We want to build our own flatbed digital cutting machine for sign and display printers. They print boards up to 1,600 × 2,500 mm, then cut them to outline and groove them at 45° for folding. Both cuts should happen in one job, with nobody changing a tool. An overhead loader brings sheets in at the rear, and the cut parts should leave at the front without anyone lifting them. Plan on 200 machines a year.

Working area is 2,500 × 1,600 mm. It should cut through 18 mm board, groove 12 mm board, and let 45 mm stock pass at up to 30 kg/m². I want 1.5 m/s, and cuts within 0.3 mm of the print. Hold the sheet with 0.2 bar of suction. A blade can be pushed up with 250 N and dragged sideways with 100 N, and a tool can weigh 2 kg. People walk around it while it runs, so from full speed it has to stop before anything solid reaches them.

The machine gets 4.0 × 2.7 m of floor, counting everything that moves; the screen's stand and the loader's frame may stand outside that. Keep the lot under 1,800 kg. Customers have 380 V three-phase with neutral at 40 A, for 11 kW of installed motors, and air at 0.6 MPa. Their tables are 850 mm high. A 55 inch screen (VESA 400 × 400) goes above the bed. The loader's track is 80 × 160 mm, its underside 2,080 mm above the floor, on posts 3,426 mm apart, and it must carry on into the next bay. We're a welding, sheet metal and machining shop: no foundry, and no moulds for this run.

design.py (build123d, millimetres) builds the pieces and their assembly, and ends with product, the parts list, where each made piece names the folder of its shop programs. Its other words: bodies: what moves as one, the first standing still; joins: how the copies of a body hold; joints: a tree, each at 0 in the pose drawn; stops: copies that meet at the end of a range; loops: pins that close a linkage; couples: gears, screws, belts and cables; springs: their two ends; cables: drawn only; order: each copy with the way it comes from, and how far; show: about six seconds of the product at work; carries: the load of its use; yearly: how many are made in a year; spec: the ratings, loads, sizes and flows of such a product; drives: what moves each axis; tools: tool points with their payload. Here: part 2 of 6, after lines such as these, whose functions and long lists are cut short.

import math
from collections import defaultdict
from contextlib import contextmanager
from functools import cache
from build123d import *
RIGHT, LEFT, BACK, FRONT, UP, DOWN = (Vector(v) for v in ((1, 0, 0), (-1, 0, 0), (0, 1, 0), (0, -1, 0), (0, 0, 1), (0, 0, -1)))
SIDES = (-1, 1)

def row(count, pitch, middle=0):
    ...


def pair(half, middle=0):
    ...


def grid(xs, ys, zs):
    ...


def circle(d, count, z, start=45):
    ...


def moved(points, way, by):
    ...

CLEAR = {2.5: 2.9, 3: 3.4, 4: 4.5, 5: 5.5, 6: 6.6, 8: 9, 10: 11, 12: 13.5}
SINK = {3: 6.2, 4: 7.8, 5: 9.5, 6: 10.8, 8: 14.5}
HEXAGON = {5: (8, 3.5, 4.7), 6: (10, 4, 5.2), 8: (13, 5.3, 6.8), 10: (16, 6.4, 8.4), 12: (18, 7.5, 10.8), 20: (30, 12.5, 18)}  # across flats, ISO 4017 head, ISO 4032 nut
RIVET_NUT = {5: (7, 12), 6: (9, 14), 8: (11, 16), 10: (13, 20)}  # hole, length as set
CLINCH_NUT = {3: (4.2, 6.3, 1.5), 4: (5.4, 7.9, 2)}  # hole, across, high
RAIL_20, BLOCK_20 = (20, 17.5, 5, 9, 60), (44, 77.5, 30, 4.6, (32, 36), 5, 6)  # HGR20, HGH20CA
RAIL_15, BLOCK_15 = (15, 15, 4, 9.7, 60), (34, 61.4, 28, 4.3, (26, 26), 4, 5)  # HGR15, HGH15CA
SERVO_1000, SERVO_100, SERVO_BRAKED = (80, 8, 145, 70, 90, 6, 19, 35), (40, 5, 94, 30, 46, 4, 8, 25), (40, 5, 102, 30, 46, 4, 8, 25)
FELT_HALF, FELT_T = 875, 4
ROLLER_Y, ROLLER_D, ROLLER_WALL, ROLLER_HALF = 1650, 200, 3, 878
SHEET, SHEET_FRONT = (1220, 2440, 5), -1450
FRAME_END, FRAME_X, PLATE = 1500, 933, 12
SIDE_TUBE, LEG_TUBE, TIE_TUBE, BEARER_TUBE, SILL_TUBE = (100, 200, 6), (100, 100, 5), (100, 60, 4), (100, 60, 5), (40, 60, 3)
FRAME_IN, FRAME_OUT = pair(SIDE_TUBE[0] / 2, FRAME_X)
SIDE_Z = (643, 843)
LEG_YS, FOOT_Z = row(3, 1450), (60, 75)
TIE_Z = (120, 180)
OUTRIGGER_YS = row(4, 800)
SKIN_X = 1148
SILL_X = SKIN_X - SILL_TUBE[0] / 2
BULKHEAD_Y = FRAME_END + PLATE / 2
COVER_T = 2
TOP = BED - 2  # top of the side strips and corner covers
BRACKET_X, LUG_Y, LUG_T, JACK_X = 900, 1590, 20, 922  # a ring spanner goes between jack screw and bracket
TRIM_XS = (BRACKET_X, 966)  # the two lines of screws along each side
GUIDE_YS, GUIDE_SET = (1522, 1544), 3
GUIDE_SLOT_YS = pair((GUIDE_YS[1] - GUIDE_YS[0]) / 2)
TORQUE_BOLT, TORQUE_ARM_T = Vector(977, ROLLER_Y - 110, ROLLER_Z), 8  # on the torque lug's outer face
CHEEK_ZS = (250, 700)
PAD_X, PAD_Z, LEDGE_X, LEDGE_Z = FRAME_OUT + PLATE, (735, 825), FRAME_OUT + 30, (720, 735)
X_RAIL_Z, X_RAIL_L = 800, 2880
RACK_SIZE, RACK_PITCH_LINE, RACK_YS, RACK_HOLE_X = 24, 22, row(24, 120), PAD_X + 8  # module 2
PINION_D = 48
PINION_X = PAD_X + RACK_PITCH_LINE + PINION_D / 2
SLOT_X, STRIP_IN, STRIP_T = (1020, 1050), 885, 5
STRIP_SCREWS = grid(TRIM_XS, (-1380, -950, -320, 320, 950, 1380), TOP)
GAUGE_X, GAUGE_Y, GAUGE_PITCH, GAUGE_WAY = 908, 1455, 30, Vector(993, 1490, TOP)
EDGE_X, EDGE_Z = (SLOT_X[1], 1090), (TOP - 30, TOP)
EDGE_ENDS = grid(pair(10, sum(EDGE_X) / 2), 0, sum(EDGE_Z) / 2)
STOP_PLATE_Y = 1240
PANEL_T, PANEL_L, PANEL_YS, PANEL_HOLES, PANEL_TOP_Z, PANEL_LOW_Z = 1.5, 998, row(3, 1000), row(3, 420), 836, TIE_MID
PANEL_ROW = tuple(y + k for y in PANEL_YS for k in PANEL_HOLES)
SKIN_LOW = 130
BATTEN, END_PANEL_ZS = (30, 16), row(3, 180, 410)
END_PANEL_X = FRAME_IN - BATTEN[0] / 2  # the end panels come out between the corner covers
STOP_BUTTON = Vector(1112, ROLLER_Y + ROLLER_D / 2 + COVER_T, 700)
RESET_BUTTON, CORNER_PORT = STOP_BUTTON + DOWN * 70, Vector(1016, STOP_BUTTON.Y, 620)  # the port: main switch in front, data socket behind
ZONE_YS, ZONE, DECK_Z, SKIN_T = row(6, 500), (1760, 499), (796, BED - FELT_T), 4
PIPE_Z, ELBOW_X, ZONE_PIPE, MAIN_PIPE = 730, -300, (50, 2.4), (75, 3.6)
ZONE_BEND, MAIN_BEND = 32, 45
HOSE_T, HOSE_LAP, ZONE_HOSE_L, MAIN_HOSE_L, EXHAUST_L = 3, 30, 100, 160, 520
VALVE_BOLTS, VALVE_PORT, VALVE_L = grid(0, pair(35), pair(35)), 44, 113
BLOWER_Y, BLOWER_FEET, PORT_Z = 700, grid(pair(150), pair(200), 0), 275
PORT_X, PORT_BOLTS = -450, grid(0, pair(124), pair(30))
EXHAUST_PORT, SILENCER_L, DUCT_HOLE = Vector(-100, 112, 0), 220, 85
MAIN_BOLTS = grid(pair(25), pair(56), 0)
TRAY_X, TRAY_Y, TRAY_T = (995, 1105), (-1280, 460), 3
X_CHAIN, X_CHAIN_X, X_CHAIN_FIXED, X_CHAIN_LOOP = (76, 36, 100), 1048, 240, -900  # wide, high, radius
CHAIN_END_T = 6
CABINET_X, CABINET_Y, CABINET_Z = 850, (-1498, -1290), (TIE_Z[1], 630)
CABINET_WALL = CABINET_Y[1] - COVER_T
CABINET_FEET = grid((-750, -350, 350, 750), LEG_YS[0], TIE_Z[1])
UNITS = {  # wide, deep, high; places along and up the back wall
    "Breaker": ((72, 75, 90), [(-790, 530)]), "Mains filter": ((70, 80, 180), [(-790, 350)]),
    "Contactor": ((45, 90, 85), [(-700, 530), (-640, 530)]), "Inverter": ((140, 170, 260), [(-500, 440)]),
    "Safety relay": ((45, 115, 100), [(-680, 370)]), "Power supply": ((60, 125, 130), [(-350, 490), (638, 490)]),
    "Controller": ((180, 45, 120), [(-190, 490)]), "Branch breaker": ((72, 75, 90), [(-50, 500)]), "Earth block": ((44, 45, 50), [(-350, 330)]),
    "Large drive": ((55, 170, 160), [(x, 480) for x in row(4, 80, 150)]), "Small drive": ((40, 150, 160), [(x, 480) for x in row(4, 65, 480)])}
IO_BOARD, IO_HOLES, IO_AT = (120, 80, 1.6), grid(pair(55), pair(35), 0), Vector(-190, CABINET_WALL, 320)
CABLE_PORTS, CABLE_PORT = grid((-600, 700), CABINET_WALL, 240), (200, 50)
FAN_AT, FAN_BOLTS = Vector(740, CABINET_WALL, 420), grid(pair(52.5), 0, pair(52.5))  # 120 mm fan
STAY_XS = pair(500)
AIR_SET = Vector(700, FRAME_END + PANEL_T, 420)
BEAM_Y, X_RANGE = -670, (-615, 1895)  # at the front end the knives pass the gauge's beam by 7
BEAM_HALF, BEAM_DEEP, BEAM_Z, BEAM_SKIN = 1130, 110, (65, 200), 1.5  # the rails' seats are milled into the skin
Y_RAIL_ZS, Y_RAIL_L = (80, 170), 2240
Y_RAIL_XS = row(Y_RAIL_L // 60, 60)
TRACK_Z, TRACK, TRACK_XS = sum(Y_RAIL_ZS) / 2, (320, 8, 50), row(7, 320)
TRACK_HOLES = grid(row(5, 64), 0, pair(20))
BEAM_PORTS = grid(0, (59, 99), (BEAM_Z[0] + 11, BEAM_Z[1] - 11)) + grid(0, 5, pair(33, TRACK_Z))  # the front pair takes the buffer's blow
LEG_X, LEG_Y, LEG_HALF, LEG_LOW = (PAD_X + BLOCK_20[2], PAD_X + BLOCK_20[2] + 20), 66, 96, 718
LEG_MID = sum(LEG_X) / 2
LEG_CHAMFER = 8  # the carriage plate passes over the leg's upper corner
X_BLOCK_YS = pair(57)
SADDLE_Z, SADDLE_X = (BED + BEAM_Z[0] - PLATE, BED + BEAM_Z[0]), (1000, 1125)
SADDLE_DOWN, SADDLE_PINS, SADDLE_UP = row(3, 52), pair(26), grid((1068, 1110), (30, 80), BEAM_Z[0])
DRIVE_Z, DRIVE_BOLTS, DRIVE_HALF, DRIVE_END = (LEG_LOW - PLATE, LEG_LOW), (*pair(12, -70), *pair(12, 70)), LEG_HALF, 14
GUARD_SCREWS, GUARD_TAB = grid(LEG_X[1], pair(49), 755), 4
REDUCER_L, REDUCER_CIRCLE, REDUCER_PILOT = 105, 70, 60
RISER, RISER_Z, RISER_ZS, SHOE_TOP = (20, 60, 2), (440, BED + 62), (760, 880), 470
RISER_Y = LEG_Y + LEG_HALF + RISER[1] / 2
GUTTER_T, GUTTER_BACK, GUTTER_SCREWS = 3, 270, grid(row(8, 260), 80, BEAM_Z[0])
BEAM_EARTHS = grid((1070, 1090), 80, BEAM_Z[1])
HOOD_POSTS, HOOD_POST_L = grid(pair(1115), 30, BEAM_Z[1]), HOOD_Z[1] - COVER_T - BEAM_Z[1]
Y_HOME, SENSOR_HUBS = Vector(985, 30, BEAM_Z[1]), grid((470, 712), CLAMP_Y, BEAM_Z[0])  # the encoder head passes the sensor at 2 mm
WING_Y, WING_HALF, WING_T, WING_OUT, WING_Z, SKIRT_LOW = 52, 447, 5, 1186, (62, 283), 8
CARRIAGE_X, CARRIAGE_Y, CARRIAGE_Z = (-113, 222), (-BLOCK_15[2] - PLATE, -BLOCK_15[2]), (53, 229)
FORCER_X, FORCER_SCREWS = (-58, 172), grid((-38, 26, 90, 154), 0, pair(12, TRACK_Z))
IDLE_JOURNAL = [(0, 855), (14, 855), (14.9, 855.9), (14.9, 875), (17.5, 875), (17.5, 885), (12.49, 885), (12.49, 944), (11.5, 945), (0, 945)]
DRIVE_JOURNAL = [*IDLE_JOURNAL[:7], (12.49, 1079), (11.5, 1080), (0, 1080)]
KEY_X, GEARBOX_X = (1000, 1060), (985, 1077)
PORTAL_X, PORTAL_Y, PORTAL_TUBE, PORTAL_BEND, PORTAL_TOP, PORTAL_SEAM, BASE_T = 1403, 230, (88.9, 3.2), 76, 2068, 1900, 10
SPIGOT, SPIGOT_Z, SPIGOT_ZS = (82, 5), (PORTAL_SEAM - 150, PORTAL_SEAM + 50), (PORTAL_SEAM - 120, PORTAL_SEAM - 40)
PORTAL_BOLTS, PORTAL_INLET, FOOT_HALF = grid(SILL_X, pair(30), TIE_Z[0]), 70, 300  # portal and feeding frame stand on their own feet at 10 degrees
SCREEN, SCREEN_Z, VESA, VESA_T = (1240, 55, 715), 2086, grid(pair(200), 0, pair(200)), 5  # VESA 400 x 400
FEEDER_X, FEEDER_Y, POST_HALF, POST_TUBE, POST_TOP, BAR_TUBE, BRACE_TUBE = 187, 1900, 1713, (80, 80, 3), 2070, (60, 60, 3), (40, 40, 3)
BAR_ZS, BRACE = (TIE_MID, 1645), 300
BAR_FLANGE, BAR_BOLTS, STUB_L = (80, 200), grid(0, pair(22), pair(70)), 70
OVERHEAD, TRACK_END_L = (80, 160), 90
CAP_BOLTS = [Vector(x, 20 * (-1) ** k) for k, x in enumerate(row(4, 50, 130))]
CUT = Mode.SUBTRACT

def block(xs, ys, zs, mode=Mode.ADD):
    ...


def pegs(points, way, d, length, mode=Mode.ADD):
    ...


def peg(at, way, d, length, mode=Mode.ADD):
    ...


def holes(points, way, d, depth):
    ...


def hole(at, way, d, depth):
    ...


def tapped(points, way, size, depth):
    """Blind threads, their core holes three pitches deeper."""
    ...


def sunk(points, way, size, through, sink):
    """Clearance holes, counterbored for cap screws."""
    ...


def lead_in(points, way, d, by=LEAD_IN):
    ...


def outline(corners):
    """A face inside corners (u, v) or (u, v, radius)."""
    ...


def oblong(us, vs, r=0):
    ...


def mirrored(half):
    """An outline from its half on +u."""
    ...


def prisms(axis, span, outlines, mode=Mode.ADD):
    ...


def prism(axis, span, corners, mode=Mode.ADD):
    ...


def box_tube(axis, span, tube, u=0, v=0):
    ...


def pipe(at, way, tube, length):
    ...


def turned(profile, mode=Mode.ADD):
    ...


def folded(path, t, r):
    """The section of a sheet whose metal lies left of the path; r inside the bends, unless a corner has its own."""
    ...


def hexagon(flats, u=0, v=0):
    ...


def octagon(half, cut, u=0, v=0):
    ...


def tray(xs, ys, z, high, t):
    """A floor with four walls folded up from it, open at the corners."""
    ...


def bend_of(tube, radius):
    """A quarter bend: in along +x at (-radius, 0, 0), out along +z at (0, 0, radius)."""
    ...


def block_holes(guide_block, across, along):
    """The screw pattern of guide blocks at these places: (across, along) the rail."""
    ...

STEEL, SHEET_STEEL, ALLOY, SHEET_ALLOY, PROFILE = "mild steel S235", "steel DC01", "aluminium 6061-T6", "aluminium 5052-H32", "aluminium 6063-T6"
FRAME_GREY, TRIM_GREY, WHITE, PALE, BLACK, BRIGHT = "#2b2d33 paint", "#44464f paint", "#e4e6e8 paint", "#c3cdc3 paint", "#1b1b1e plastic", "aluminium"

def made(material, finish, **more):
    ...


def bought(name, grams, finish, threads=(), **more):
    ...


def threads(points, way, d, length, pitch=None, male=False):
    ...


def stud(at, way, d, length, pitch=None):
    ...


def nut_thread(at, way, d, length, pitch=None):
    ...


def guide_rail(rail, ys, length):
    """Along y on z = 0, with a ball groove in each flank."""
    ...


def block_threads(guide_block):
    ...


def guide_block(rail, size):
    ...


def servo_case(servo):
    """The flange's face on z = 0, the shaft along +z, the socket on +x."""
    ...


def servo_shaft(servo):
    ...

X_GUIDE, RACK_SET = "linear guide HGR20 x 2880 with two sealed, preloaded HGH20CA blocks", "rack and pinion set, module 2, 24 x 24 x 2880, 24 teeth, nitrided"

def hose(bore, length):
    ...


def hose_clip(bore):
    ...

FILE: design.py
@bought("wire-reinforced hot-air hose 75 x 520, to 120 C", 450, "black rubber", material="rubber")
def make_exhaust_hose():
    """It leads the blower's heat out through the rear panel."""
    return hose(MAIN_PIPE[0], EXHAUST_L)


@bought("worm-drive hose clip 70 to 90, band 12", 28, "zinc steel", material="stainless steel 304")
def make_main_clip():
    return hose_clip(MAIN_PIPE[0])


ZONE_PIPE_X = (VALVE_L + ZONE_HOSE_L - 2 * HOSE_LAP - FRAME_IN, ELBOW_X - ZONE_BEND)


@made("PVC", "grey plastic")
def make_zone_pipe():
    with BuildPart() as p:
        pipe((ZONE_PIPE_X[0], 0, 0), RIGHT, ZONE_PIPE, ZONE_PIPE_X[1] - ZONE_PIPE_X[0])
    return p.part


@bought("PVC elbow 50 with tank flange", 160, "grey plastic", material="PVC")
def make_zone_elbow():
    top = DECK_Z[0] - PIPE_Z
    with BuildPart() as p:
        bend_of((58, 6.4), ZONE_BEND)
        pipe((-ZONE_BEND, 0, 0), LEFT, (60, 4.9), 30)
        pipe((0, 0, ZONE_BEND), UP, (60, 6), top - ZONE_BEND - 4)
        pipe((0, 0, top - 4), UP, (90, 21), 4)
    return p.part


@bought("rubber mount 50 x 30, M10 stud and M10 bush", 150, "black rubber", stud((0, 0, 0), DOWN, 10, 20) + nut_thread((0, 0, 30), DOWN, 10, 14))
def make_blower_mount():
    with BuildPart() as p:
        turned([(0, -20), (5, -20), (5, 0), (25, 0), (25, 30), (5, 30), (5, 16), (0, 16)])
    return p.part


BLOWER_BASE = TIE_Z[1] + 30


@bought("side-channel blower 380 V 7.5 kW, 530 m3/h", 72000, "#a9adb2 paint", threads([b + Vector(PORT_X, 0, PORT_Z) for b in PORT_BOLTS], RIGHT, 8, 12))
def make_blower():
    axis, ports = 425, grid(PORT_X, pair(70), PORT_Z)
    with BuildPart() as p:
        prism("z", (BLOWER_BASE, BLOWER_BASE + 10), oblong(pair(180), pair(230), 20))
        block(pair(110), pair(70), (BLOWER_BASE + 10, axis - 90))
        prism("x", (-150, 170), [(c.X * (1 - 0.12 * (k % 4 > 1)), axis + c.Y * (1 - 0.12 * (k % 4 > 1))) for k, c in enumerate(circle(262, 64, 0))])  # finned motor
        peg((170, 0, axis), RIGHT, 266, 80)
        block((-60, 60), pair(60), (axis + 100, axis + 180))  # terminal box
        revolve(outline(oblong((-330, -150), (0, 200), 0)[:2] + [(-150, 200, 50), (-330, 200, 50)]).moved(Pos(0, 0, axis)), Axis((0, 0, axis), RIGHT))
        pegs(ports, RIGHT, 84, 150)
        prism("x", (PORT_X, PORT_X + 12), oblong(pair(138), pair(50, PORT_Z), 10))
        holes(ports, RIGHT, 68, 170)
        holes([b + Vector(PORT_X, 0, PORT_Z) for b in PORT_BOLTS], RIGHT, 8, 12)
        holes(moved(BLOWER_FEET, UP, BLOWER_BASE), UP, CLEAR[10], 10)
    return p.part


@bought("reversing valve for 7.5 kW blower, suck or blow, flange with O-rings, 24 V 12 W", 4500, BRIGHT, nut_thread(EXHAUST_PORT, FRONT, 64, 15, 2))
def make_reversing_valve():
    with BuildPart() as p:
        prism("x", (-12, 0), oblong(pair(138), pair(50), 10))
        prism("x", (-190, -12), oblong(pair(EXHAUST_PORT.Y), pair(55), 10))
        peg((-190, 0, 0), LEFT, MAIN_PIPE[0], HOSE_LAP)
        peg((-100, 0, 55), UP, 50, 70)  # coil
        block((-150, -20), (-104, -4), pair(40), CUT)  # suction side
        block((-135, -20), (4, 104), pair(40), CUT)  # pressure side
        block((-160, -142), (-40, 30), pair(34), CUT)
        holes(grid(0, pair(70), 0), LEFT, 64, 25)
        hole((-190 - HOSE_LAP, 0, 0), RIGHT, 68, 30 + HOSE_LAP)
        hole(EXHAUST_PORT, FRONT, 64, 15)
        holes(PORT_BOLTS, LEFT, CLEAR[8], 12)
    return p.part


@bought("exhaust silencer M64 x 2, with hose spigot 75", 1500, "#1d1d20 paint", stud((0, 0, 0), DOWN, 64, 13, 2))
def make_silencer():
    with BuildPart() as p:
        turned([(28, -13), (32, -13), (32, 0), (55, 0), (55, SILENCER_L, 8), (MAIN_PIPE[0] / 2, SILENCER_L), (MAIN_PIPE[0] / 2, SILENCER_L + HOSE_LAP), (28, SILENCER_L + HOSE_LAP)])
    return p.part


@bought("relief valve DN65, opens at 0.25 bar either way, flange with O-ring", 900, BRIGHT)
def make_relief_valve():
    """It gives the blower cooling air while all zones are shut."""
    with BuildPart() as p:
        prism("z", (-10, 0), oblong(pair(46), pair(68), 10))
        turned([(0, -120), (40, -120, 6), (40, -10), (0, -10)])
        hole((0, 0, 0), DOWN, 68, 40)
        holes(MAIN_BOLTS, DOWN, CLEAR[6], 10)
    return p.part


MAIN_HOSE_X = PORT_X - 190
MAIN_RUN_X, MAIN_RISE_Z = (MAIN_BEND - FRAME_X, MAIN_HOSE_X - MAIN_HOSE_L + HOSE_LAP), (PORT_Z + MAIN_BEND, SIDE_Z[0] - 10)


@made("PVC", "grey plastic")
def make_main_pipe():
    with BuildPart() as p:
        pipe((MAIN_RUN_X[0], 0, 0), RIGHT, MAIN_PIPE, MAIN_RUN_X[1] - MAIN_RUN_X[0])
    return p.part


@made("PVC", "grey plastic")
def make_main_riser():
    with BuildPart() as p:
        pipe((0, 0, MAIN_RISE_Z[0]), UP, MAIN_PIPE, MAIN_RISE_Z[1] - MAIN_RISE_Z[0])
    return p.part


@bought("PVC elbow 75", 380, "grey plastic", material="PVC")
def make_main_elbow():
    with BuildPart() as p:
        bend_of((83, 7.6), MAIN_BEND)
        pipe((-MAIN_BEND, 0, 0), LEFT, (86, 5.4), 40)
        pipe((0, 0, MAIN_BEND), UP, (86, 5.4), 40)
    return p.part


@bought("PVC socket flange 75 with O-ring", 260, "grey plastic", material="PVC")
def make_main_flange():
    with BuildPart() as p:
        prism("z", (-10, 0), oblong(pair(46), pair(68), 10))
        pipe((0, 0, -10), DOWN, (86, 5.4), 35)
        hole((0, 0, 0), DOWN, 68, 10)
        holes(MAIN_BOLTS, DOWN, CLEAR[6], 10)
    return p.part


# ================================================================ conveyor; rollers are drawn along z
DISC_Z = (IDLE_JOURNAL[3][1] - 15, IDLE_JOURNAL[3][1])


@made(STEEL, "#a9adb2 paint")
def make_roller_tube():
    with BuildPart() as p:
        pipe((0, 0, -ROLLER_HALF), UP, (ROLLER_D, ROLLER_WALL), 2 * ROLLER_HALF)
    return p.part


@made(STEEL, "#a9adb2 paint")
def make_roller_disc():
    with BuildPart() as p:
        peg((0, 0, DISC_Z[0]), UP, ROLLER_D - 2 * ROLLER_WALL - 0.4, DISC_Z[1] - DISC_Z[0])
        hole((0, 0, DISC_Z[0]), UP, 30.1, DISC_Z[1] - DISC_Z[0])
        holes(circle(120, 4, DISC_Z[0]), UP, 36, DISC_Z[1] - DISC_Z[0])
    return p.part


@made("structural steel S355", "steel")
def make_idle_journal():
    with BuildPart() as p:
        turned(IDLE_JOURNAL)
    return p.part


@made("structural steel S355", "steel")
def make_drive_journal():
    with BuildPart() as p:
        turned(DRIVE_JOURNAL)
        prism("x", (8.5, 13), oblong(pair(4), KEY_X, 4), CUT)  # DIN 6885, 8 x 7
    return p.part


@bought("parallel key DIN 6885 A 8 x 7 x 60", 25, "steel")
def make_roller_key():
    with BuildPart() as p:
        prism("x", (8.5, 15.5), oblong(pair(4), KEY_X, 4))
    return p.part


FLANGE_BEARING, GEARMOTOR = "flange bearing UCFL205, self-aligning", "worm gearmotor 60:1, hollow shaft 25, with torque arm and servo 230 V 400 W"
BEARING_SEAT = BRACKET_X + PLATE / 2


@bought(FLANGE_BEARING, 480, "#27508c paint")
def make_bearing_housing():
    with BuildPart() as p:
        prism("z", (0, 14), [(78, 0, 15), (0, 38, 34), (-78, 0, 15), (0, -38, 34)])
        peg((0, 0, 0), UP, 68, 27)
        hole((0, 0, 0), UP, 34.2, 27)
        holes(grid(pair(49.5), 0, 0), UP, 16, 14)
    return p.part


INSERT_SCREW, HUB_SCREW = Vector(-17, 0, 31.5), Vector(-20, 0, GEARBOX_X[0] - 7)


@bought(FLANGE_BEARING, 120, "steel", nut_thread(INSERT_SCREW, RIGHT, 6, 4.5))
def make_bearing_insert():
    with BuildPart() as p:
        pipe((0, 0, 2), UP, (34, 4.5), 34)
        hole(INSERT_SCREW, RIGHT, 6, 6)
    return p.part


GEARBOX_MID, TORQUE_REACH = sum(GEARBOX_X) / 2, ROLLER_Y - TORQUE_BOLT.Y


@bought(GEARMOTOR, 4600, "#a9adb2 paint")
def make_gearmotor():
    """+x is down."""
    with BuildPart() as p:
        prism("z", GEARBOX_X, oblong(pair(60), (-84, 60), 16))
        prism("z", (TORQUE_BOLT.X, TORQUE_BOLT.X + TORQUE_ARM_T), oblong(pair(14), (-TORQUE_REACH - 14, -30), 12))
        peg((60, -50, GEARBOX_MID), RIGHT, 64, 25)
        prism("x", (85, 195), octagon(30, 6, -50, GEARBOX_MID))
        hole((0, 0, GEARBOX_X[0]), UP, 40.2, GEARBOX_X[1] - GEARBOX_X[0])
        hole((0, -TORQUE_REACH, TORQUE_BOLT.X), UP, CLEAR[8], TORQUE_ARM_T)
    return p.part


@bought(GEARMOTOR, 600, "steel", nut_thread(HUB_SCREW, RIGHT, 6, 7.5))
def make_gearmotor_hub():
    span = (GEARBOX_X[0] - 14, GEARBOX_X[1])
    with BuildPart() as p:
        pipe((0, 0, span[0]), UP, (40, 7.5), span[1] - span[0])
        block((0, 15.8), pair(4.01), span, CUT)
        hole(HUB_SCREW, RIGHT, 6, 9)
    return p.part


@bought("endless conveyor belt, air-permeable polyester felt 1750 x 4 x 7240", 19000, "#7a7b80 felt", material="felt")
def make_felt_belt():
    """Its lower run sags about 5 on each side of the skid; it is drawn straight."""
    with BuildPart() as p:
        for r, mode in ((ROLLER_D / 2 + FELT_T, Mode.ADD), (ROLLER_D / 2, CUT)):
            prism("x", pair(FELT_HALF), oblong(pair(ROLLER_Y + r), pair(r), r), mode)
    return p.part


@bought("printed foam board 1220 x 2440 x 5", 2200, "#eef0f0 plastic", prop=True)
def make_sheet():
    with BuildPart() as p:
        block(pair(SHEET[0] / 2), (0, SHEET[1]), (0, SHEET[2]))
    return p.part


# ================================================================ covers of the base
@made(ALLOY, TRIM_GREY)
def make_side_strip():
    with BuildPart() as p:
        block((STRIP_IN, SLOT_X[0]), pair(FRAME_END), (TOP - STRIP_T, TOP))
        holes(STRIP_SCREWS, DOWN, 6.5, STRIP_T)  # with play for the welded frame
        holes(grid(GAUGE_X, (*pair(GAUGE_PITCH / 2, GAUGE_Y), *pair(GAUGE_PITCH / 2, -GAUGE_Y)), TOP), DOWN, 4, STRIP_T)
        holes(grid(GAUGE_WAY.X, pair(GAUGE_WAY.Y), TOP), DOWN, 11, STRIP_T)  # for the gauge's cable
    return p.part


@made(ALLOY, "#8d9092 paint")
def make_edge_rail():
    with BuildPart() as p:
        block(EDGE_X, pair(FRAME_END), EDGE_Z)
        for way in (BACK, FRONT):
            tapped(moved(EDGE_ENDS, way, -FRAME_END), way, 6, 16)
        tapped(grid(EDGE_X[1], PANEL_ROW, PANEL_TOP_Z), LEFT, 5, 11)
        tapped(grid(pair(10, sum(EDGE_X) / 2), pair(STOP_PLATE_Y), TOP), DOWN, 4, 8)
    return p.part


@made(SHEET_ALLOY, BRIGHT)
def make_datum_plate():
    with BuildPart() as p:
        prism("z", (0, 3), oblong(pair(20), pair(22), 3))
        holes(grid(pair(10), 0, 0), UP, CLEAR[4], 3)
    return p.part


@made(SHEET_STEEL, WHITE)
def make_side_panel():
    shoulder = EDGE_Z[0] - 3
    with BuildPart() as p:
        prism("y", pair(PANEL_L / 2), folded([(EDGE_X[1], TOP - 2), (EDGE_X[1], shoulder), (SKIN_X, shoulder - SKIN_X + EDGE_X[1]), (SKIN_X, SKIN_LOW)], PANEL_T, 2))
        holes(grid(EDGE_X[1], PANEL_HOLES, PANEL_TOP_Z) + grid(SKIN_X, PANEL_HOLES, PANEL_LOW_Z), RIGHT, 6.5, PANEL_T)
    return p.part


CORNER_Y = ROLLER_Y + ROLLER_D / 2


def corner_cover(hand):
    """At the back; the front ones are the same turned round."""
    top = TOP - COVER_T
    with BuildPart() as p:
        prism("x", sorted((hand * STRIP_IN, hand * SKIN_X)), folded([(FRAME_END, top), (CORNER_Y, top, ROLLER_D / 2), (CORNER_Y, SKIN_LOW)], COVER_T, 2))
        holes(grid(tuple(hand * x for x in TRIM_XS), LUG_Y, top), UP, CLEAR[5], COVER_T)
        holes(grid(hand * BRACKET_X, GUIDE_YS, top), UP, CLEAR[4], COVER_T)
        holes([Vector(hand * at.X, CORNER_Y, at.Z) for at in [STOP_BUTTON] + [RESET_BUTTON, CORNER_PORT] * (hand > 0)], BACK, 22.3, COVER_T)
    return p.part


@made(SHEET_STEEL, TRIM_GREY)
def make_corner_cover():
    return corner_cover(1)


@made(SHEET_STEEL, TRIM_GREY)
def make_corner_cover_mirrored():
    return corner_cover(-1)


@made(SHEET_STEEL, WHITE)
def make_outer_cheek():
    with BuildPart() as p:
        prism("x", pair(COVER_T / 2), [(FRAME_END, SKIN_LOW), (CORNER_Y + COVER_T, SKIN_LOW), (CORNER_Y + COVER_T, TOP, ROLLER_D / 2 + COVER_T), (FRAME_END, TOP)])
        holes(grid(-COVER_T / 2, BULKHEAD_Y, CHEEK_ZS), RIGHT, CLEAR[5], COVER_T)
    return p.part


@made(SHEET_STEEL, WHITE)
def make_inner_cheek():
    with BuildPart() as p:
        prism("x", pair(COVER_T / 2), oblong((FRAME_END + 5, CORNER_Y + COVER_T), (SKIN_LOW, CABINET_Z[1]), 2))
    return p.part


def end_panel(low):
    half = FRAME_IN - 2
    prism("y", (0, PANEL_T), oblong(pair(half), (low, CABINET_Z[1]), 4))
    holes(grid(pair(END_PANEL_X), 0, END_PANEL_ZS), BACK, 6.5, PANEL_T)
    prisms("y", (0, PANEL_T), [oblong(pair(60, s.X), pair(3, s.Z), 3) for s in grid(row(3, 150, -200), 0, row(8, 16, 300))], CUT)  # vents


@made(SHEET_STEEL, WHITE)
def make_front_panel():
    with BuildPart() as p:
        end_panel(SKIN_LOW)
    return p.part


GLAND_D = 25  # M25 x 1.5
MAINS_INLET, AIR_INLET, EXHAUST_OUTLET = Vector(-700, FRAME_END + PANEL_T, 260), AIR_SET + LEFT * 90, Vector(PORT_X + EXHAUST_PORT.X, FRAME_END + PANEL_T, PORT_Z)


@made(SHEET_STEEL, WHITE)
def make_rear_panel():
    with BuildPart() as p:
        end_panel(TIE_Z[1] + 15)
        hole((MAINS_INLET.X, 0, MAINS_INLET.Z), BACK, GLAND_D + 0.3, PANEL_T)
        holes(grid(pair(25, AIR_SET.X), 0, AIR_SET.Z + 45), BACK, CLEAR[4], PANEL_T)
        hole((AIR_INLET.X, 0, AIR_INLET.Z), BACK, 20, PANEL_T)
        hole((EXHAUST_OUTLET.X, 0, EXHAUST_OUTLET.Z), BACK, DUCT_HOLE, PANEL_T)
    return p.part


@made(ALLOY, BRIGHT)
def make_belt_guide():
    """Its lip reaches over the felt's edge, and its toe below it; its slots set it to the belt's width."""
    edge, toe = FELT_HALF + 0.2 - BRACKET_X, STRIP_IN - 3 - BRACKET_X
    with BuildPart() as p:
        prism("y", pair(21), [(edge, -5), (toe, -5), (toe, 0), (16, 0), (16, 16), (-40, 16), (-40, 8), (edge, 8)])
        for wide, low in ((CLEAR[4], 0), (SINK[4], 11)):
            prisms("z", (low, 16), [oblong(pair(wide / 2 + GUIDE_SET), pair(wide / 2, y), wide / 2) for y in GUIDE_SLOT_YS], CUT)
    return p.part


@bought("laser through-beam switch for knife height, 24 V", 70, BRIGHT)
def make_knife_gauge():
    with BuildPart() as p:
        prism("z", (0, 18), oblong((-30, 18), pair(24), 3))
        hole((-30, 0, 10), RIGHT, 6, 2)
        sunk(grid(0, pair(GAUGE_PITCH / 2), 18), DOWN, 4, 18, 6)
    return p.part


# ================================================================ cabinet and supply
CABINET_MID = sum(CABINET_Z) / 2
CABINET_PLACE = Plane((0, CABINET_Y[1], CABINET_MID), x_dir=RIGHT, z_dir=FRONT).location


def unit_screws(name):
    (_, _, high), places = UNITS[name]
    return [Vector(x, CABINET_WALL, z + k) for x, z in places for k in pair(high / 2 + 15)]


CABINET_NUTS = {4: [s for name in UNITS for s in unit_screws(name)] + [FAN_AT + b for b in FAN_BOLTS], 3: [IO_AT + Vector(h.X, 0, h.Y) for h in IO_HOLES]}


@made(SHEET_STEEL, "#c9cbc8 paint")
def make_cabinet():
    """Lying on its back wall."""
    def flat(points):
        return [Vector(s.X, s.Z - CABINET_MID, 0) for s in points]
    half = (CABINET_Z[1] - CABINET_Z[0]) / 2
    with BuildPart() as p:
        tray(pair(CABINET_X), pair(half), 0, CABINET_Y[1] - CABINET_Y[0], COVER_T)
        for size, spots in CABINET_NUTS.items():
            holes(flat(spots), UP, CLINCH_NUT[size][0], COVER_T)
        holes(flat([FAN_AT]), UP, 112, COVER_T)
        prisms("z", (0, COVER_T), [oblong(pair(CABLE_PORT[0] / 2, c.X), pair(CABLE_PORT[1] / 2, c.Y), 12) for c in flat(CABLE_PORTS)], CUT)
        holes([Vector(f.X, -half, CABINET_Y[1] - f.Y) for f in CABINET_FEET], BACK, 7, COVER_T)
    return p.part


@bought("rubber cable frame 200 x 50", 40, "black rubber", material="rubber")
def make_cable_frame():
    w, h = CABLE_PORT[0] / 2, CABLE_PORT[1] / 2
    with BuildPart() as p:
        prism("y", (-3, 0), oblong(pair(w + 5), pair(h + 5), 17))
        prism("y", (0, 6), oblong(pair(w), pair(h), 12))
        prism("y", (-3, 6), oblong(pair(w - 3), pair(h - 3), 9), CUT)
    return p.part


def grommet(hole_d, wall):
    """In a wall from z = 0 down."""
    r = hole_d / 2
    with BuildPart() as p:
        turned([(r - 1.5, 1), (r + 2, 1), (r + 2, 0), (r, 0), (r, -wall), (r + 2, -wall), (r + 2, -wall - 1), (r - 1.5, -wall - 1)])
    return p.part


@bought("rubber grommet for hole 11, wall 5", 0.6, "black rubber", material="rubber")
def make_small_grommet():
    return grommet(11, STRIP_T)


@bought("rubber grommet for hole 20, wall 5", 1, "black rubber", material="rubber")
def make_large_grommet():
    return grommet(20, WING_T)


@bought("rubber grommet for hole 20, wall 3", 0.9, "black rubber", material="rubber")
def make_gutter_grommet():
    return grommet(20, GUTTER_T)


@bought("rubber grommet for hole 20, wall 1.5", 0.8, "black rubber", material="rubber")
def make_panel_grommet():
    return grommet(20, PANEL_T)


@bought("rubber grommet for hole 20, wall 6", 1.1, "black rubber", material="rubber")
def make_frame_grommet():
    return grommet(20, SIDE_TUBE[2])


@bought("rubber grommet for hole 85, wall 1.5", 5, "black rubber", material="rubber")
def make_duct_grommet():
    return grommet(DUCT_HOLE, PANEL_T)


@bought("earth stud M6 x 16 for welding, with nut and toothed washers", 9, "zinc steel", material=STEEL)
def make_earth_stud():
    with BuildPart() as p:
        peg((0, 0, 0), UP, 12, 3)
        prism("z", (3, 3 + HEXAGON[6][2]), hexagon(HEXAGON[6][0]))
        peg((0, 0, 0), UP, 6, 16)
    return p.part


def cabinet_unit(name, fins=0):
    """A case on two lugs, with a terminal strip below its front."""
    w, deep, high = UNITS[name][0]
    with BuildPart() as p:
        prism("y", (-deep, 0), oblong(pair(w / 2), pair(high / 2), 2))
        prism("y", (-3, 0), oblong(pair(10), pair(high / 2 + 21), 3))
        block(pair(w / 2 - 4), (-deep, 16 - deep), (-high / 2 - 10, -high / 2))
        block(pair(w / 2 - 8), (-deep, 1 - deep), (high / 2 - 28, high / 2 - 10), CUT)
        holes(grid(0, 0, pair(high / 2 + 15)), FRONT, CLEAR[4], 3)
        if fins:
            prisms("z", pair(high / 2), [oblong(pair(0.3 * w / fins, x), (-0.45 * deep, -8)) for x in row(fins - 1, w / fins)], CUT)
    return p.part


@bought("earth-leakage and overcurrent breaker, type B, 4-pole 400 V 40 A 30 mA, with fuse function and earth terminal", 450, "white plastic")
def make_breaker():
    return cabinet_unit("Breaker")


@bought("circuit breakers 400 V 3-pole 16 A and 230 V 6 A, with neutral terminal", 480, "white plastic")
def make_branch_breaker():
    return cabinet_unit("Branch breaker")


@bought("earth terminal block, six ways of 10 mm2", 90, "#7fae2a plastic")
def make_earth_block():
    return cabinet_unit("Earth block")


@bought("mains filter 3 x 400 V 42 A, four lines with the neutral", 1200, "zinc steel")
def make_mains_filter():
    return cabinet_unit("Mains filter")


@bought("contactor 400 V 40 A, coil 24 V, with mirror contact", 400, "grey plastic")
def make_contactor():
    return cabinet_unit("Contactor")


@bought("inverter 380 V 7.5 kW 17 A, with heat sink and its own fan", 3500, BLACK)
def make_inverter():
    return cabinet_unit("Inverter", 14)


@bought("safety relay for light beams and stop buttons, two channels, semiconductor outputs in 5 ms, delayed outputs, manual reset, 24 V", 300, "yellow plastic")
def make_safety_relay():
    return cabinet_unit("Safety relay")


@bought("power supply 230 V to 24 V 20 A, with mains fuse, six fused outputs and its own fan", 1300, BRIGHT)
def make_power_supply():
    return cabinet_unit("Power supply", 7)


@bought("industrial PC with motion controller for eight axes, EtherCAT, two Ethernet ports (one PoE), HDMI, inputs and outputs, 24 V", 800, BLACK)
def make_controller():
    return cabinet_unit("Controller")


@bought("servo drive 230 V 1 kW, 7.6 A, 24 A peak, with braking resistor, quick-stop input and safe torque off", 1400, BLACK)
def make_large_drive():
    return cabinet_unit("Large drive", 6)


@bought("servo drive 230 V 100 W, 1.6 A, 5 A peak, with brake output, quick-stop input and safe torque off", 800, BLACK)
def make_small_drive():
    return cabinet_unit("Small drive")


@bought("fan 120 x 25, 24 V 4 W, with guard", 180, BLACK)
def make_fan():
    with BuildPart() as p:
        prism("y", (-25, 0), oblong(pair(60), pair(60), 6))
        hole((0, 0, 0), FRONT, 112, 25)
        peg((0, 0, 0), FRONT, 44, 25)
        prisms("y", (-3, 0), [oblong(pair(58), pair(1, z)) for z in row(11, 10)])
        holes(FAN_BOLTS, FRONT, CLEAR[4], 25)
    return p.part


@bought("hexagon spacer M3 x 8, male and female", 2, "brass", stud((0, 0, 0), DOWN, 3, 5) + nut_thread((0, 0, 8), DOWN, 3, 6))
def make_board_spacer():
    with BuildPart() as p:
        prism("z", (0, 8), hexagon(5.5))
        peg((0, 0, 0), DOWN, 3, 5)
        hole((0, 0, 8), DOWN, 3, 6)
    return p.part


def bare_board(size, spots):
    with BuildPart() as p:
        prism("z", (0, size[2]), oblong(pair(size[0] / 2), pair(size[1] / 2), 2))
        holes(spots, UP, 3.2, size[2])
    return p.part


@made("FR4", "green plastic")
def make_valve_board():
    return bare_board(IO_BOARD, IO_HOLES)


PANEL_THREAD = stud((0, 0, 0), DOWN, 22, 14, 1.5)


@bought("emergency stop switch 22 mm, two opening contacts, 24 V 3 A", 70, "#c8201a plastic", PANEL_THREAD)
def make_stop_button():
    with BuildPart() as p:
        turned([(0, -40), (10, -40), (10, -14), (11, -14), (11, 0), (15, 0), (15, 10), (9, 10), (9, 17), (20, 17), (20, 30, 8), (0, 30)])
    return p.part


@bought("push button 22 mm for reset, one closing contact, 24 V 3 A", 40, "#2a6fd0 plastic", PANEL_THREAD)
def make_reset_button():
    with BuildPart() as p:
        turned([(0, -40), (10, -40), (10, -14), (11, -14), (11, 0), (15, 0), (15, 10, 2), (11, 10), (11, 8), (0, 8)])
    return p.part


@bought("panel socket RJ45, 22 mm, for the work station's network", 30, BLACK, PANEL_THREAD)
def make_data_socket():
    with BuildPart() as p:
        turned([(0, -35), (10, -35), (10, -14), (11, -14), (11, 0), (15, 0), (15, 6, 2), (0, 6)])
        block(pair(6), pair(5), (-10, 6), CUT)
    return p.part


@bought("main switch 3-pole 400 V 40 A, lockable, 22 mm, with neutral and earth terminals, its body unclips from the panel", 180, "#c8201a plastic", PANEL_THREAD)
def make_main_switch():
    with BuildPart() as p:
        turned([(0, -60), (10, -60), (10, -14), (11, -14), (11, 0), (32, 0), (32, 10), (0, 10)])
        prism("z", (10, 32), oblong(pair(6), pair(28), 5))
    return p.part


@bought("cable gland M25 x 1.5 for cables of 13 to 18, with strain relief", 30, BLACK, stud((0, 0, 0), DOWN, GLAND_D, 14, 1.5))
def make_mains_gland():
    with BuildPart() as p:
        turned([(8.5, -14), (GLAND_D / 2, -14), (GLAND_D / 2, 0), (16.5, 0), (16.5, 26, 5), (8.5, 26)])
    return p.part


@bought("gland lock nut M25 x 1.5", 6, BLACK, nut_thread((0, 0, 0), UP, GLAND_D, 6, 1.5))
def make_gland_nut():
    with BuildPart() as p:
        prism("z", (0, 6), hexagon(32))
        hole((0, 0, 0), UP, GLAND_D, 6)
    return p.part


@bought("panel nut M22 x 1.5", 6, BLACK, nut_thread((0, 0, 0), UP, 22, 6, 1.5))
def make_panel_nut():
    with BuildPart() as p:
        prism("z", (0, 6), hexagon(27))
        hole((0, 0, 0), UP, 22, 6)
    return p.part


@bought("air filter-regulator 0.6 MPa with drain and gauge, inlet 12", 420, BRIGHT, threads(grid(pair(25), 0, 45), BACK, 4, 8))
def make_air_filter():
    with BuildPart() as p:
        block(pair(35), (0, 8), (-20, 55))
        block(pair(26), (8, 62), pair(20))
        peg((0, 36, -20), DOWN, 42, 95)
        peg((0, 36, 20), UP, 32, 45)
        peg((0, 62, 0), BACK, 38, 18)
        holes(grid(pair(25), 0, 45), BACK, 4, 8)
    return p.part


CHAIN_BOLTS = pair(20)
X_CHAIN_FLOOR = TIE_Z[1] + TRAY_T
X_CHAIN_TOP = X_CHAIN_FLOOR + X_CHAIN[1] + 2 * X_CHAIN[2] + CHAIN_END_T
X_CHAIN_MOVING = BEAM_Y + RISER_Y - RISER[1] / 2 - 60
TRAY_SCREWS = grid(X_CHAIN_X, OUTRIGGER_YS[::2], X_CHAIN_FLOOR)


@made("galvanised steel DX51D", "zinc steel")
def make_chain_tray():
    with BuildPart() as p:
        prism("y", TRAY_Y, folded([(TRAY_X[0], TIE_Z[1] + 30), (TRAY_X[0], TIE_Z[1]), (TRAY_X[1], TIE_Z[1]), (TRAY_X[1], TIE_Z[1] + 30)], TRAY_T, TRAY_T))
        holes(TRAY_SCREWS, DOWN, CLEAR[5], TRAY_T)
        holes(grid(pair(CHAIN_BOLTS[1], X_CHAIN_X), X_CHAIN_FIXED - 12, X_CHAIN_FLOOR), DOWN, CLEAR[4], TRAY_T)
    return p.part


def chain_threads(end, thick=4):
    return threads(grid(end - 12, CHAIN_BOLTS, 0), UP, 4, thick)


def cable_chain(size, fixed, moving):
    """Lying on z = 0; both runs lead along +x from the loop's centre."""
    w, h, r = size
    mid = r + h / 2

    def band(inset):
        a, b = r + h / 2 - inset, r - h / 2 + inset
        return [(fixed, mid - a), (-a, mid - a, a), (-a, mid + a, a), (moving, mid + a), (moving, mid + b), (-b, mid + b, b), (-b, mid - b, b), (fixed, mid - b)]
    gaps = [oblong(pair(h / 3, x), pair(h / 2 + 1, z)) for end, z in ((fixed, h / 2), (moving, mid + r)) for x in range(h, int(end) - 40, round(1.3 * h))]
    with BuildPart() as p:
        prism("y", pair(w / 2), band(0))
        prism("y", pair(w / 2 - 4), band(4), CUT)
        prisms("y", pair(w / 2 - 4), gaps, CUT)  # between the links' cross bars
        holes(grid(fixed - 12, CHAIN_BOLTS, 0), UP, 4, 4)
    return p.part


def chain_end(size):
    """The moving end's bracket, over the last link's top at z = 0."""
    w, h, _ = size
    with BuildPart() as p:
        block((-24, 0), pair(w / 2 + 2), (4 - h, CHAIN_END_T))
        block((-24, 0), pair(w / 2 + 0.1), (-h, 0.1), CUT)
        holes(grid(-12, CHAIN_BOLTS, 0), UP, 4, CHAIN_END_T)
    return p.part


X_CARRIER, X_RUNS = "cable chain 28 x 68, R100, with end brackets", (X_CHAIN_FIXED - X_CHAIN_LOOP, X_CHAIN_MOVING - X_CHAIN_LOOP)


@bought(X_CARRIER, 1700, BLACK, chain_threads(X_RUNS[0]))
def make_x_chain():
    return cable_chain(X_CHAIN, *X_RUNS)


@bought(X_CARRIER, 20, BLACK, chain_threads(0, CHAIN_END_T))
def make_x_chain_end():
    return chain_end(X_CHAIN)

# ================================================================ portal, screen and feeding frame
@made(STEEL, WHITE)
def make_portal_leg():
    with BuildPart() as p:
        pipe((0, 0, BASE_T), UP, PORTAL_TUBE, PORTAL_SEAM - BASE_T)
        holes(grid(0, PORTAL_TUBE[0] / 2, SPIGOT_ZS), FRONT, CLEAR[5], 6)
        hole((0, PORTAL_TUBE[0] / 2, PORTAL_INLET), FRONT, 20, 8)  # for the screen's cables
    return p.part


def floor_plate(half):
    with BuildPart() as p:
        prism("z", (0, BASE_T), oblong(pair(half), pair(FOOT_HALF), 30))
        holes(grid(0, row(3, FOOT_HALF - 30), 0), UP, CLEAR[12], BASE_T)  # for floor anchors; the middle one vents the tube
    return p.part


@made(STEEL, WHITE)
def make_base_plate():
    return floor_plate(100)


@made(STEEL, FRAME_GREY)
def make_feeder_foot():
    return floor_plate(80)


@made(STEEL, WHITE)
def make_portal_stay():
    with BuildPart() as p:
        prism("z", (TIE_Z[0] - BASE_T, TIE_Z[0]), oblong((SILL_X - 20, PORTAL_X - 25), pair(45), 3))
        hole((PORTAL_X, 0, TIE_Z[0]), DOWN, PORTAL_TUBE[0] + 0.1, BASE_T)
        holes(PORTAL_BOLTS, DOWN, 8.5, BASE_T)
    return p.part


@made(STEEL, WHITE)
def make_portal_stub():
    with BuildPart() as p:
        pipe((0, 0, PORTAL_SEAM), UP, PORTAL_TUBE, PORTAL_TOP - PORTAL_BEND - PORTAL_SEAM)
    return p.part


@made(STEEL, WHITE)
def make_portal_spigot():
    with BuildPart() as p:
        pipe((0, 0, SPIGOT_Z[0]), UP, SPIGOT, SPIGOT_Z[1] - SPIGOT_Z[0])
        holes(grid(0, SPIGOT[0] / 2, SPIGOT_ZS), FRONT, 5, 7)
    return p.part


@bought("short-radius welding elbow 88.9 x 3.2, S235", 800, WHITE, material=STEEL)
def make_portal_elbow():
    with BuildPart() as p:
        bend_of(PORTAL_TUBE, PORTAL_BEND)
    return p.part


@made(STEEL, WHITE)
def make_portal_top():
    with BuildPart() as p:
        pipe((PORTAL_BEND - PORTAL_X, 0, 0), RIGHT, PORTAL_TUBE, 2 * (PORTAL_X - PORTAL_BEND))
        hole((0, PORTAL_TUBE[0] / 2, 0), FRONT, 20, 8)  # the screen's cables come out here
    return p.part


@made(STEEL, WHITE)
def make_screen_plate():
    with BuildPart() as p:
        prism("y", (0, VESA_T), oblong(pair(225), pair(225), 20))
        prisms("y", (0, VESA_T), [oblong(pair(160), pair(50, z), 20) for z in pair(125)], CUT)
        holes(VESA, BACK, CLEAR[8], VESA_T)
    return p.part


@bought("display 55 inch, 230 V 120 W, VESA 400 x 400", 14000, "#1a2648 plastic", threads(VESA, FRONT, 8, 14))
def make_screen():
    w, deep, h = SCREEN
    with BuildPart() as p:
        prism("y", (-deep, 22 - deep), oblong(pair(w / 2), pair(h / 2), 5))
        prism("y", (22 - deep, 0), oblong(pair(420), pair(270), 30))
        block(pair(w / 2 - 10), (-deep, 2 - deep), (18 - h / 2, h / 2 - 10), CUT)  # the glass lies behind its bezel
        block(pair(60), (-deep, 18 - deep), (-h / 2 - 10, -h / 2))  # receiver
        holes(VESA, FRONT, 8, 14)
    return p.part


BAR_HALF = POST_HALF - POST_TUBE[0] / 2


@made(STEEL, FRAME_GREY)
def make_feeder_post():
    with BuildPart() as p:
        box_tube("z", (BASE_T, POST_TOP), POST_TUBE)
        holes([b + Vector(-POST_TUBE[0] / 2, 0, BAR_ZS[1]) for b in BAR_BOLTS], RIGHT, CLEAR[10], POST_TUBE[0])
    return p.part


@made(STEEL, FRAME_GREY)
def make_feeder_bar():
    with BuildPart() as p:
        box_tube("x", pair(BAR_HALF), BAR_TUBE)
        holes(grid(tuple(x - FEEDER_X for x in STAY_XS), 0, BAR_TUBE[1] / 2), DOWN, RIVET_NUT[6][0], BAR_TUBE[2])
    return p.part


@made(STEEL, FRAME_GREY)
def make_feeder_top_bar():
    with BuildPart() as p:
        box_tube("x", pair(BAR_HALF - BASE_T), BAR_TUBE)
    return p.part


@made(STEEL, FRAME_GREY)
def make_feeder_flange():
    with BuildPart() as p:
        prism("x", pair(BASE_T / 2), oblong(pair(BAR_FLANGE[0] / 2), pair(BAR_FLANGE[1] / 2), 8))
        holes(moved(BAR_BOLTS, LEFT, BASE_T / 2), RIGHT, CLEAR[10], BASE_T)
    return p.part


@made(STEEL, FRAME_GREY)
def make_feeder_stub():
    """Where the bar of the line's next bay starts."""
    with BuildPart() as p:
        box_tube("x", pair(STUB_L / 2), BAR_TUBE)
    return p.part


@bought("ribbed tube plug 60 x 60", 18, BLACK, material="HDPE")
def make_stub_plug():
    w, _, wall = BAR_TUBE
    with BuildPart() as p:
        prism("z", (0, 3), oblong(pair(w / 2), pair(w / 2), 2 * wall))
        prism("z", (-12, 0), oblong(pair(w / 2 - wall), pair(w / 2 - wall), wall))
        prism("z", (-12, 0), oblong(pair(w / 2 - 2 * wall), pair(w / 2 - 2 * wall), wall), CUT)
    return p.part


BRACE_HALF = BRACE / math.sqrt(2)


@made(STEEL, FRAME_GREY)
def make_feeder_brace():
    over = BRACE_TUBE[1]
    with BuildPart() as p:
        box_tube("x", pair(BRACE_HALF + over), BRACE_TUBE)
        prisms("y", pair(over), [[(s * (BRACE_HALF + over), -over), (s * (BRACE_HALF + over), over), (s * (BRACE_HALF - over), over)] for s in SIDES], CUT)  # mitres
        hole((0, 0, BRACE_TUBE[1] / 2), DOWN, 5.5, BRACE_TUBE[2])  # vent
    return p.part


@made(STEEL, FRAME_GREY)
def make_feeder_cap():
    with BuildPart() as p:
        prism("z", (POST_TOP, POST_TOP + BASE_T), oblong(pair(220), pair(60), 8))
        holes([b * s + UP * POST_TOP for s in SIDES for b in CAP_BOLTS], UP, CLEAR[8], BASE_T)
    return p.part


@made(STEEL, FRAME_GREY)
def make_feeder_stay():
    with BuildPart() as p:
        block(pair(30), (LEG_YS[2] - 40, FEEDER_Y + 25), (TIE_Z[1], TIE_Z[1] + BASE_T))
        holes(grid(0, pair(20, LEG_YS[2]), TIE_Z[1]), UP, CLEAR[8], BASE_T)
        hole((0, FEEDER_Y, TIE_Z[1]), UP, CLEAR[6], BASE_T)
    return p.part


OVERHEAD_BOLTS = [(b + LEFT * POST_HALF) * s for s in SIDES for b in CAP_BOLTS]
FLANK, CREST = OVERHEAD[0] / 2, OVERHEAD[1]
OVERHEAD_SECTION = mirrored([(FLANK, 0, 3), *[(FLANK - a, z + b, 1) for z in row(3, 50, CREST / 2) for a, b in ((0, -5), (6, -5), (6, 5), (0, 5))], (FLANK, CREST, 3)])
OVERHEAD_VOIDS = [oblong(pair(FLANK - 10), span, 4) for span in ((10, CREST / 2 - 3), (CREST / 2 + 3, CREST - 6))]


def track(span, bolts):
    prism("x", span, OVERHEAD_SECTION)
    prisms("x", span, OVERHEAD_VOIDS, CUT)
    holes(bolts, UP, 8, 10)


@made(PROFILE, BRIGHT)
def make_overhead_track():
    """The span over this machine, from post to post; the loader that runs on it belongs to the line."""
    with BuildPart() as p:
        track(pair(POST_HALF - 1), OVERHEAD_BOLTS)
    return p.part


@made(PROFILE, BRIGHT)
def make_track_end():
    with BuildPart() as p:
        track((1, TRACK_END_L), CAP_BOLTS[:1])
    return p.part


# ================================================================ gantry legs and X drives; y from the leg's middle
X_BLOCK_SCREWS = grid(LEG_X[1], *block_holes(BLOCK_20, (X_RAIL_Z,), X_BLOCK_YS)[::-1])


@made(ALLOY, "#55575c paint")
def make_gantry_leg():
    top, thick = SADDLE_Z[0], LEG_X[1] - LEG_X[0]
    with BuildPart() as p:
        prism("x", LEG_X, mirrored([(36, LEG_LOW + 50, 12), (36, LEG_LOW), (LEG_HALF, LEG_LOW), (LEG_HALF, top - LEG_CHAMFER), (LEG_HALF - LEG_CHAMFER, top)]))  # the pinion turns in the notch
        sunk(X_BLOCK_SCREWS, LEFT, 5, thick, 9)
        tapped(grid(LEG_MID, SADDLE_DOWN, top), DOWN, 8, 20)
        holes(grid(LEG_MID, SADDLE_PINS, top), DOWN, 5.99, 12)
        tapped(grid(LEG_MID, DRIVE_BOLTS, LEG_LOW), UP, 8, 21)
        tapped(GUARD_SCREWS, LEFT, 4, 10)
        for way in (FRONT, BACK):
            tapped(moved(grid(LEG_MID, 0, RISER_ZS), way, -LEG_HALF), way, 5, 12)
    return p.part


def saddle(hand):
    ups = [Vector(hand * s.X, s.Y - LEG_Y, SADDLE_Z[0]) for s in SADDLE_UP]
    with BuildPart() as p:
        block(tuple(hand * x for x in SADDLE_X), (-LEG_Y, LEG_HALF), SADDLE_Z)
        sunk(grid(hand * LEG_MID, SADDLE_DOWN, SADDLE_Z[1]), DOWN, 8, PLATE, 8.2)
        holes(grid(hand * LEG_MID, SADDLE_PINS, SADDLE_Z[1]), DOWN, 6.01, PLATE)
        holes(ups, UP, CLEAR[6], PLATE)
    return p.part


@made(ALLOY, BRIGHT)
def make_right_saddle():
    return saddle(1)


@made(ALLOY, BRIGHT)
def make_left_saddle():
    return saddle(-1)


REDUCER_BOLTS = circle(REDUCER_CIRCLE, 4, 0)


@made(ALLOY, BRIGHT)
def make_drive_plate():
    with BuildPart() as p:
        prism("z", (-DRIVE_END, PLATE), oblong(pair(42), pair(DRIVE_HALF), 3))
        block(pair(42), pair(48), (-DRIVE_END, 0), CUT)  # the thick ends meet the shock absorbers
        hole((0, 0, 0), UP, REDUCER_PILOT, 4)
        hole((0, 0, 0), UP, 44, PLATE)
        lead_in([Vector()], UP, REDUCER_PILOT)
        sunk(moved(REDUCER_BOLTS, UP, PLATE), DOWN, 5, PLATE, 5.5)
        prisms("z", (-DRIVE_END, PLATE), [oblong(pair(6, LEG_MID - PINION_X), pair(4.25, y), 4.25) for y in DRIVE_BOLTS], CUT)  # the slots set the mesh
    return p.part


REDUCER, BIG_SERVO = "planetary reducer 5:1, size 80, input 19 with clamp collar, output 20 keyed", "AC servo motor 230 V 1 kW, 3.18 N m, 11.1 N m peak, with 23-bit encoder"
PINION_Z = (LEDGE_Z[1] - DRIVE_Z[0], LEDGE_Z[1] + RACK_SIZE + 2 - DRIVE_Z[0])
KEYED = oblong((0, 12.5), pair(3))  # DIN 6885, 6 x 6


@bought(REDUCER, 1800, BRIGHT, threads(REDUCER_BOLTS, DOWN, 5, 12) + threads(circle(SERVO_1000[4], 4, -REDUCER_L), UP, 6, 14))
def make_reducer():
    with BuildPart() as p:
        peg((0, 0, 3), DOWN, REDUCER_PILOT - 0.04, 3)
        peg((0, 0, 0), DOWN, 80, 75)
        prism("z", (-REDUCER_L, -75), octagon(40, 3))
        turned([(0, 3), (10.1, 3), (10.1, -40), (17.2, -40), (17.2, 3 - REDUCER_L), (35, 3 - REDUCER_L), (35, -REDUCER_L), (0, -REDUCER_L)], CUT)
        holes(REDUCER_BOLTS, DOWN, 5, 12)
        holes(circle(SERVO_1000[4], 4, -REDUCER_L), UP, 6, 14)
    return p.part


@bought(REDUCER, 240, "steel")
def make_reducer_output():
    with BuildPart() as p:
        peg((0, 0, -40), UP, 20, 40 + PINION_Z[1])
        prism("z", (PINION_Z[0] - 10, PINION_Z[1]), KEYED)
    return p.part


@bought(REDUCER, 250, "steel")
def make_reducer_input():
    with BuildPart() as p:
        peg((0, 0, -40.2), DOWN, 34.2, REDUCER_L - 46)
        hole((0, 0, -REDUCER_L), UP, SERVO_1000[6], SERVO_1000[7] + 1)
    return p.part


@bought(RACK_SET, 330, "blackened steel")
def make_pinion():
    with BuildPart() as p:
        turned([(9.985, PINION_Z[0] - 12), (18, PINION_Z[0] - 12), (18, PINION_Z[0]), (PINION_D / 2, PINION_Z[0]), (PINION_D / 2, PINION_Z[1]), (9.985, PINION_Z[1])])
        prism("z", (PINION_Z[0] - 12, PINION_Z[1]), KEYED, CUT)
    return p.part


@made("PA12", BLACK)
def make_pinion_guard():
    face, wall, low, top = LEG_X[1], 2.5, LEG_LOW + 0.5, LEG_LOW + 54
    with BuildPart() as p:
        prism("x", (face, face + GUARD_TAB), oblong(pair(57), pair(9, GUARD_SCREWS[0].Z), 4))
        for inset, mode in ((0, Mode.ADD), (wall, CUT)):
            out, half = face + 28 - inset, 40 - inset
            prism("z", (low, top - inset), [(face, -half), (out, -half, 12 - inset), (out, half, 12 - inset), (face, half)], mode)
        holes(GUARD_SCREWS, RIGHT, CLEAR[4], GUARD_TAB)
    return p.part


@bought(BIG_SERVO, 2900, "#1d1d20 paint")
def make_x_motor():
    return servo_case(SERVO_1000)


@bought(BIG_SERVO, 240, "steel")
def make_x_motor_shaft():
    return servo_shaft(SERVO_1000)


@made(ALLOY, "#55575c paint")
def make_cable_riser():
    w, deep, wall = RISER
    with BuildPart() as p:
        box_tube("z", RISER_Z, RISER)
        holes(grid(0, -deep / 2, RISER_ZS), BACK, CLEAR[5], wall)
        holes(grid(0, deep / 2, RISER_ZS), FRONT, 10, wall)  # for the driver
    return p.part


@bought("open tube insert 20 x 60, edge guard for cables", 3, BLACK, material="HDPE")
def make_riser_insert():
    w, deep, wall = RISER
    with BuildPart() as p:
        prism("z", (0, 2), oblong(pair(w / 2), pair(deep / 2), 2 * wall))
        prism("z", (-8, 0), oblong(pair(w / 2 - wall), pair(deep / 2 - wall), wall))
        prism("z", (-8, 2), oblong(pair(w / 2 - wall - 0.7), pair(deep / 2 - wall - 0.7), wall - 0.7), CUT)
    return p.part


SHOE_CHAIN_SCREWS = grid(pair(CHAIN_BOLTS[1], X_CHAIN_X), X_CHAIN_MOVING - 12, X_CHAIN_TOP + 3)
RISER_FRONT = BEAM_Y + RISER_Y - RISER[1] / 2


@made(SHEET_ALLOY, "#55575c paint")
def make_chain_shoe():
    with BuildPart() as p:
        prism("x", pair(30, X_CHAIN_X), folded([(X_CHAIN_MOVING - 24, X_CHAIN_TOP), (RISER_FRONT, X_CHAIN_TOP), (RISER_FRONT, SHOE_TOP)], 3, 4))
        holes(SHOE_CHAIN_SCREWS, DOWN, CLEAR[4], 3)
    return p.part


# ================================================================ beam
TRACK_SCREWS = [Vector(x, 0, TRACK_Z) + h for x in TRACK_XS for h in TRACK_HOLES]
BEAM_SECTION = [(-BEAM_SKIN, BEAM_Z[0], 1), (BEAM_DEEP, BEAM_Z[0], 3), (BEAM_DEEP, BEAM_Z[1], 3), (-BEAM_SKIN, BEAM_Z[1], 1),
                (-BEAM_SKIN, TRACK_Z + 27), (TRACK[1], TRACK_Z + 27), (TRACK[1], TRACK_Z - 27), (-BEAM_SKIN, TRACK_Z - 27)]
Y_SEATS = [(z - RAIL_15[0] / 2, z + RAIL_15[0] / 2 + 1) for z in Y_RAIL_ZS]  # each rail lies on the lower wall of its seat
LOW, HIGH = BEAM_Z[0] + 8, BEAM_Z[1] - 6
BEAM_VOIDS = [[(10, LOW, 2), (49, LOW, 2), (57, LOW + 14, 4), (57, HIGH - 16, 4), (49, HIGH, 2), (10, HIGH, 2), (10, TRACK_Z + 35, 2), (16, TRACK_Z + 35, 2), (16, TRACK_Z - 35, 2), (10, TRACK_Z - 35, 2)],
              [(69, LOW, 2), (89, LOW, 2), (95, LOW + 12, 4), (104, LOW + 14, 2), (104, HIGH - 16, 2), (95, HIGH - 14, 4), (89, HIGH, 2), (69, HIGH, 2), (61, HIGH - 16, 4), (61, LOW + 14, 4)]]


@made(PROFILE, BRIGHT)
def make_beam():
    with BuildPart() as p:
        prism("x", pair(BEAM_HALF), BEAM_SECTION)
        prisms("x", pair(BEAM_HALF), BEAM_VOIDS, CUT)
        prisms("x", pair(BEAM_HALF), [oblong((-BEAM_SKIN, 0), seat) for seat in Y_SEATS], CUT)
        holes(grid(Y_RAIL_XS, 0, Y_RAIL_ZS), BACK, 4, 10)
        holes(moved(TRACK_SCREWS, BACK, TRACK[1]), BACK, 4, 8)
        holes([Vector(s * b.X, b.Y, b.Z) for s in SIDES for b in SADDLE_UP], UP, 6, 8)
        holes(GUTTER_SCREWS, UP, 5, 8)
        holes([Y_HOME + RIGHT * x for x in pair(8)], DOWN, 3, 6)
        holes(HOOD_POSTS + BEAM_EARTHS, DOWN, 5, 6)
        for way in (RIGHT, LEFT):
            tapped(moved(BEAM_PORTS, way, -BEAM_HALF), way, 6, 18)
    return p.part


Y_GUIDE, LINEAR_MOTOR = "linear guide HGR15 x 2240 with two HGH15CA blocks and wipers", "iron-core linear motor 230 V, 220 N, 660 N peak, with magnet track"


@bought(Y_GUIDE, 3250, "steel")
def make_y_rail():
    return guide_rail(RAIL_15, Y_RAIL_XS, Y_RAIL_L)


@bought(Y_GUIDE, 180, "steel", block_threads(BLOCK_15))
def make_y_block():
    return guide_block(RAIL_15, BLOCK_15)


@bought(LINEAR_MOTOR, 900, BLACK)
def make_magnet_track():
    with BuildPart() as p:
        block(pair(TRACK[0] / 2), (0, TRACK[1]), pair(TRACK[2] / 2))
        sunk(TRACK_HOLES, BACK, 4, TRACK[1], 2.5)
    return p.part


@bought(LINEAR_MOTOR, 1900, BLACK, threads(moved(FORCER_SCREWS, BACK, CARRIAGE_Y[1]), BACK, 5, 8))
def make_forcer():
    with BuildPart() as p:
        block(FORCER_X, (CARRIAGE_Y[1], -1), pair(25, TRACK_Z))
        holes(moved(FORCER_SCREWS, BACK, CARRIAGE_Y[1]), BACK, 5, 8)
    return p.part


@bought("absolute magnetic encoder tape 10 x 1.4 x 2000, self-adhesive", 120, "#4a3b32 plastic")
def make_encoder_tape():
    with BuildPart() as p:
        block(pair(1000, 100), (10, 20), (BEAM_Z[1], BEAM_Z[1] + 1.4))
    return p.part
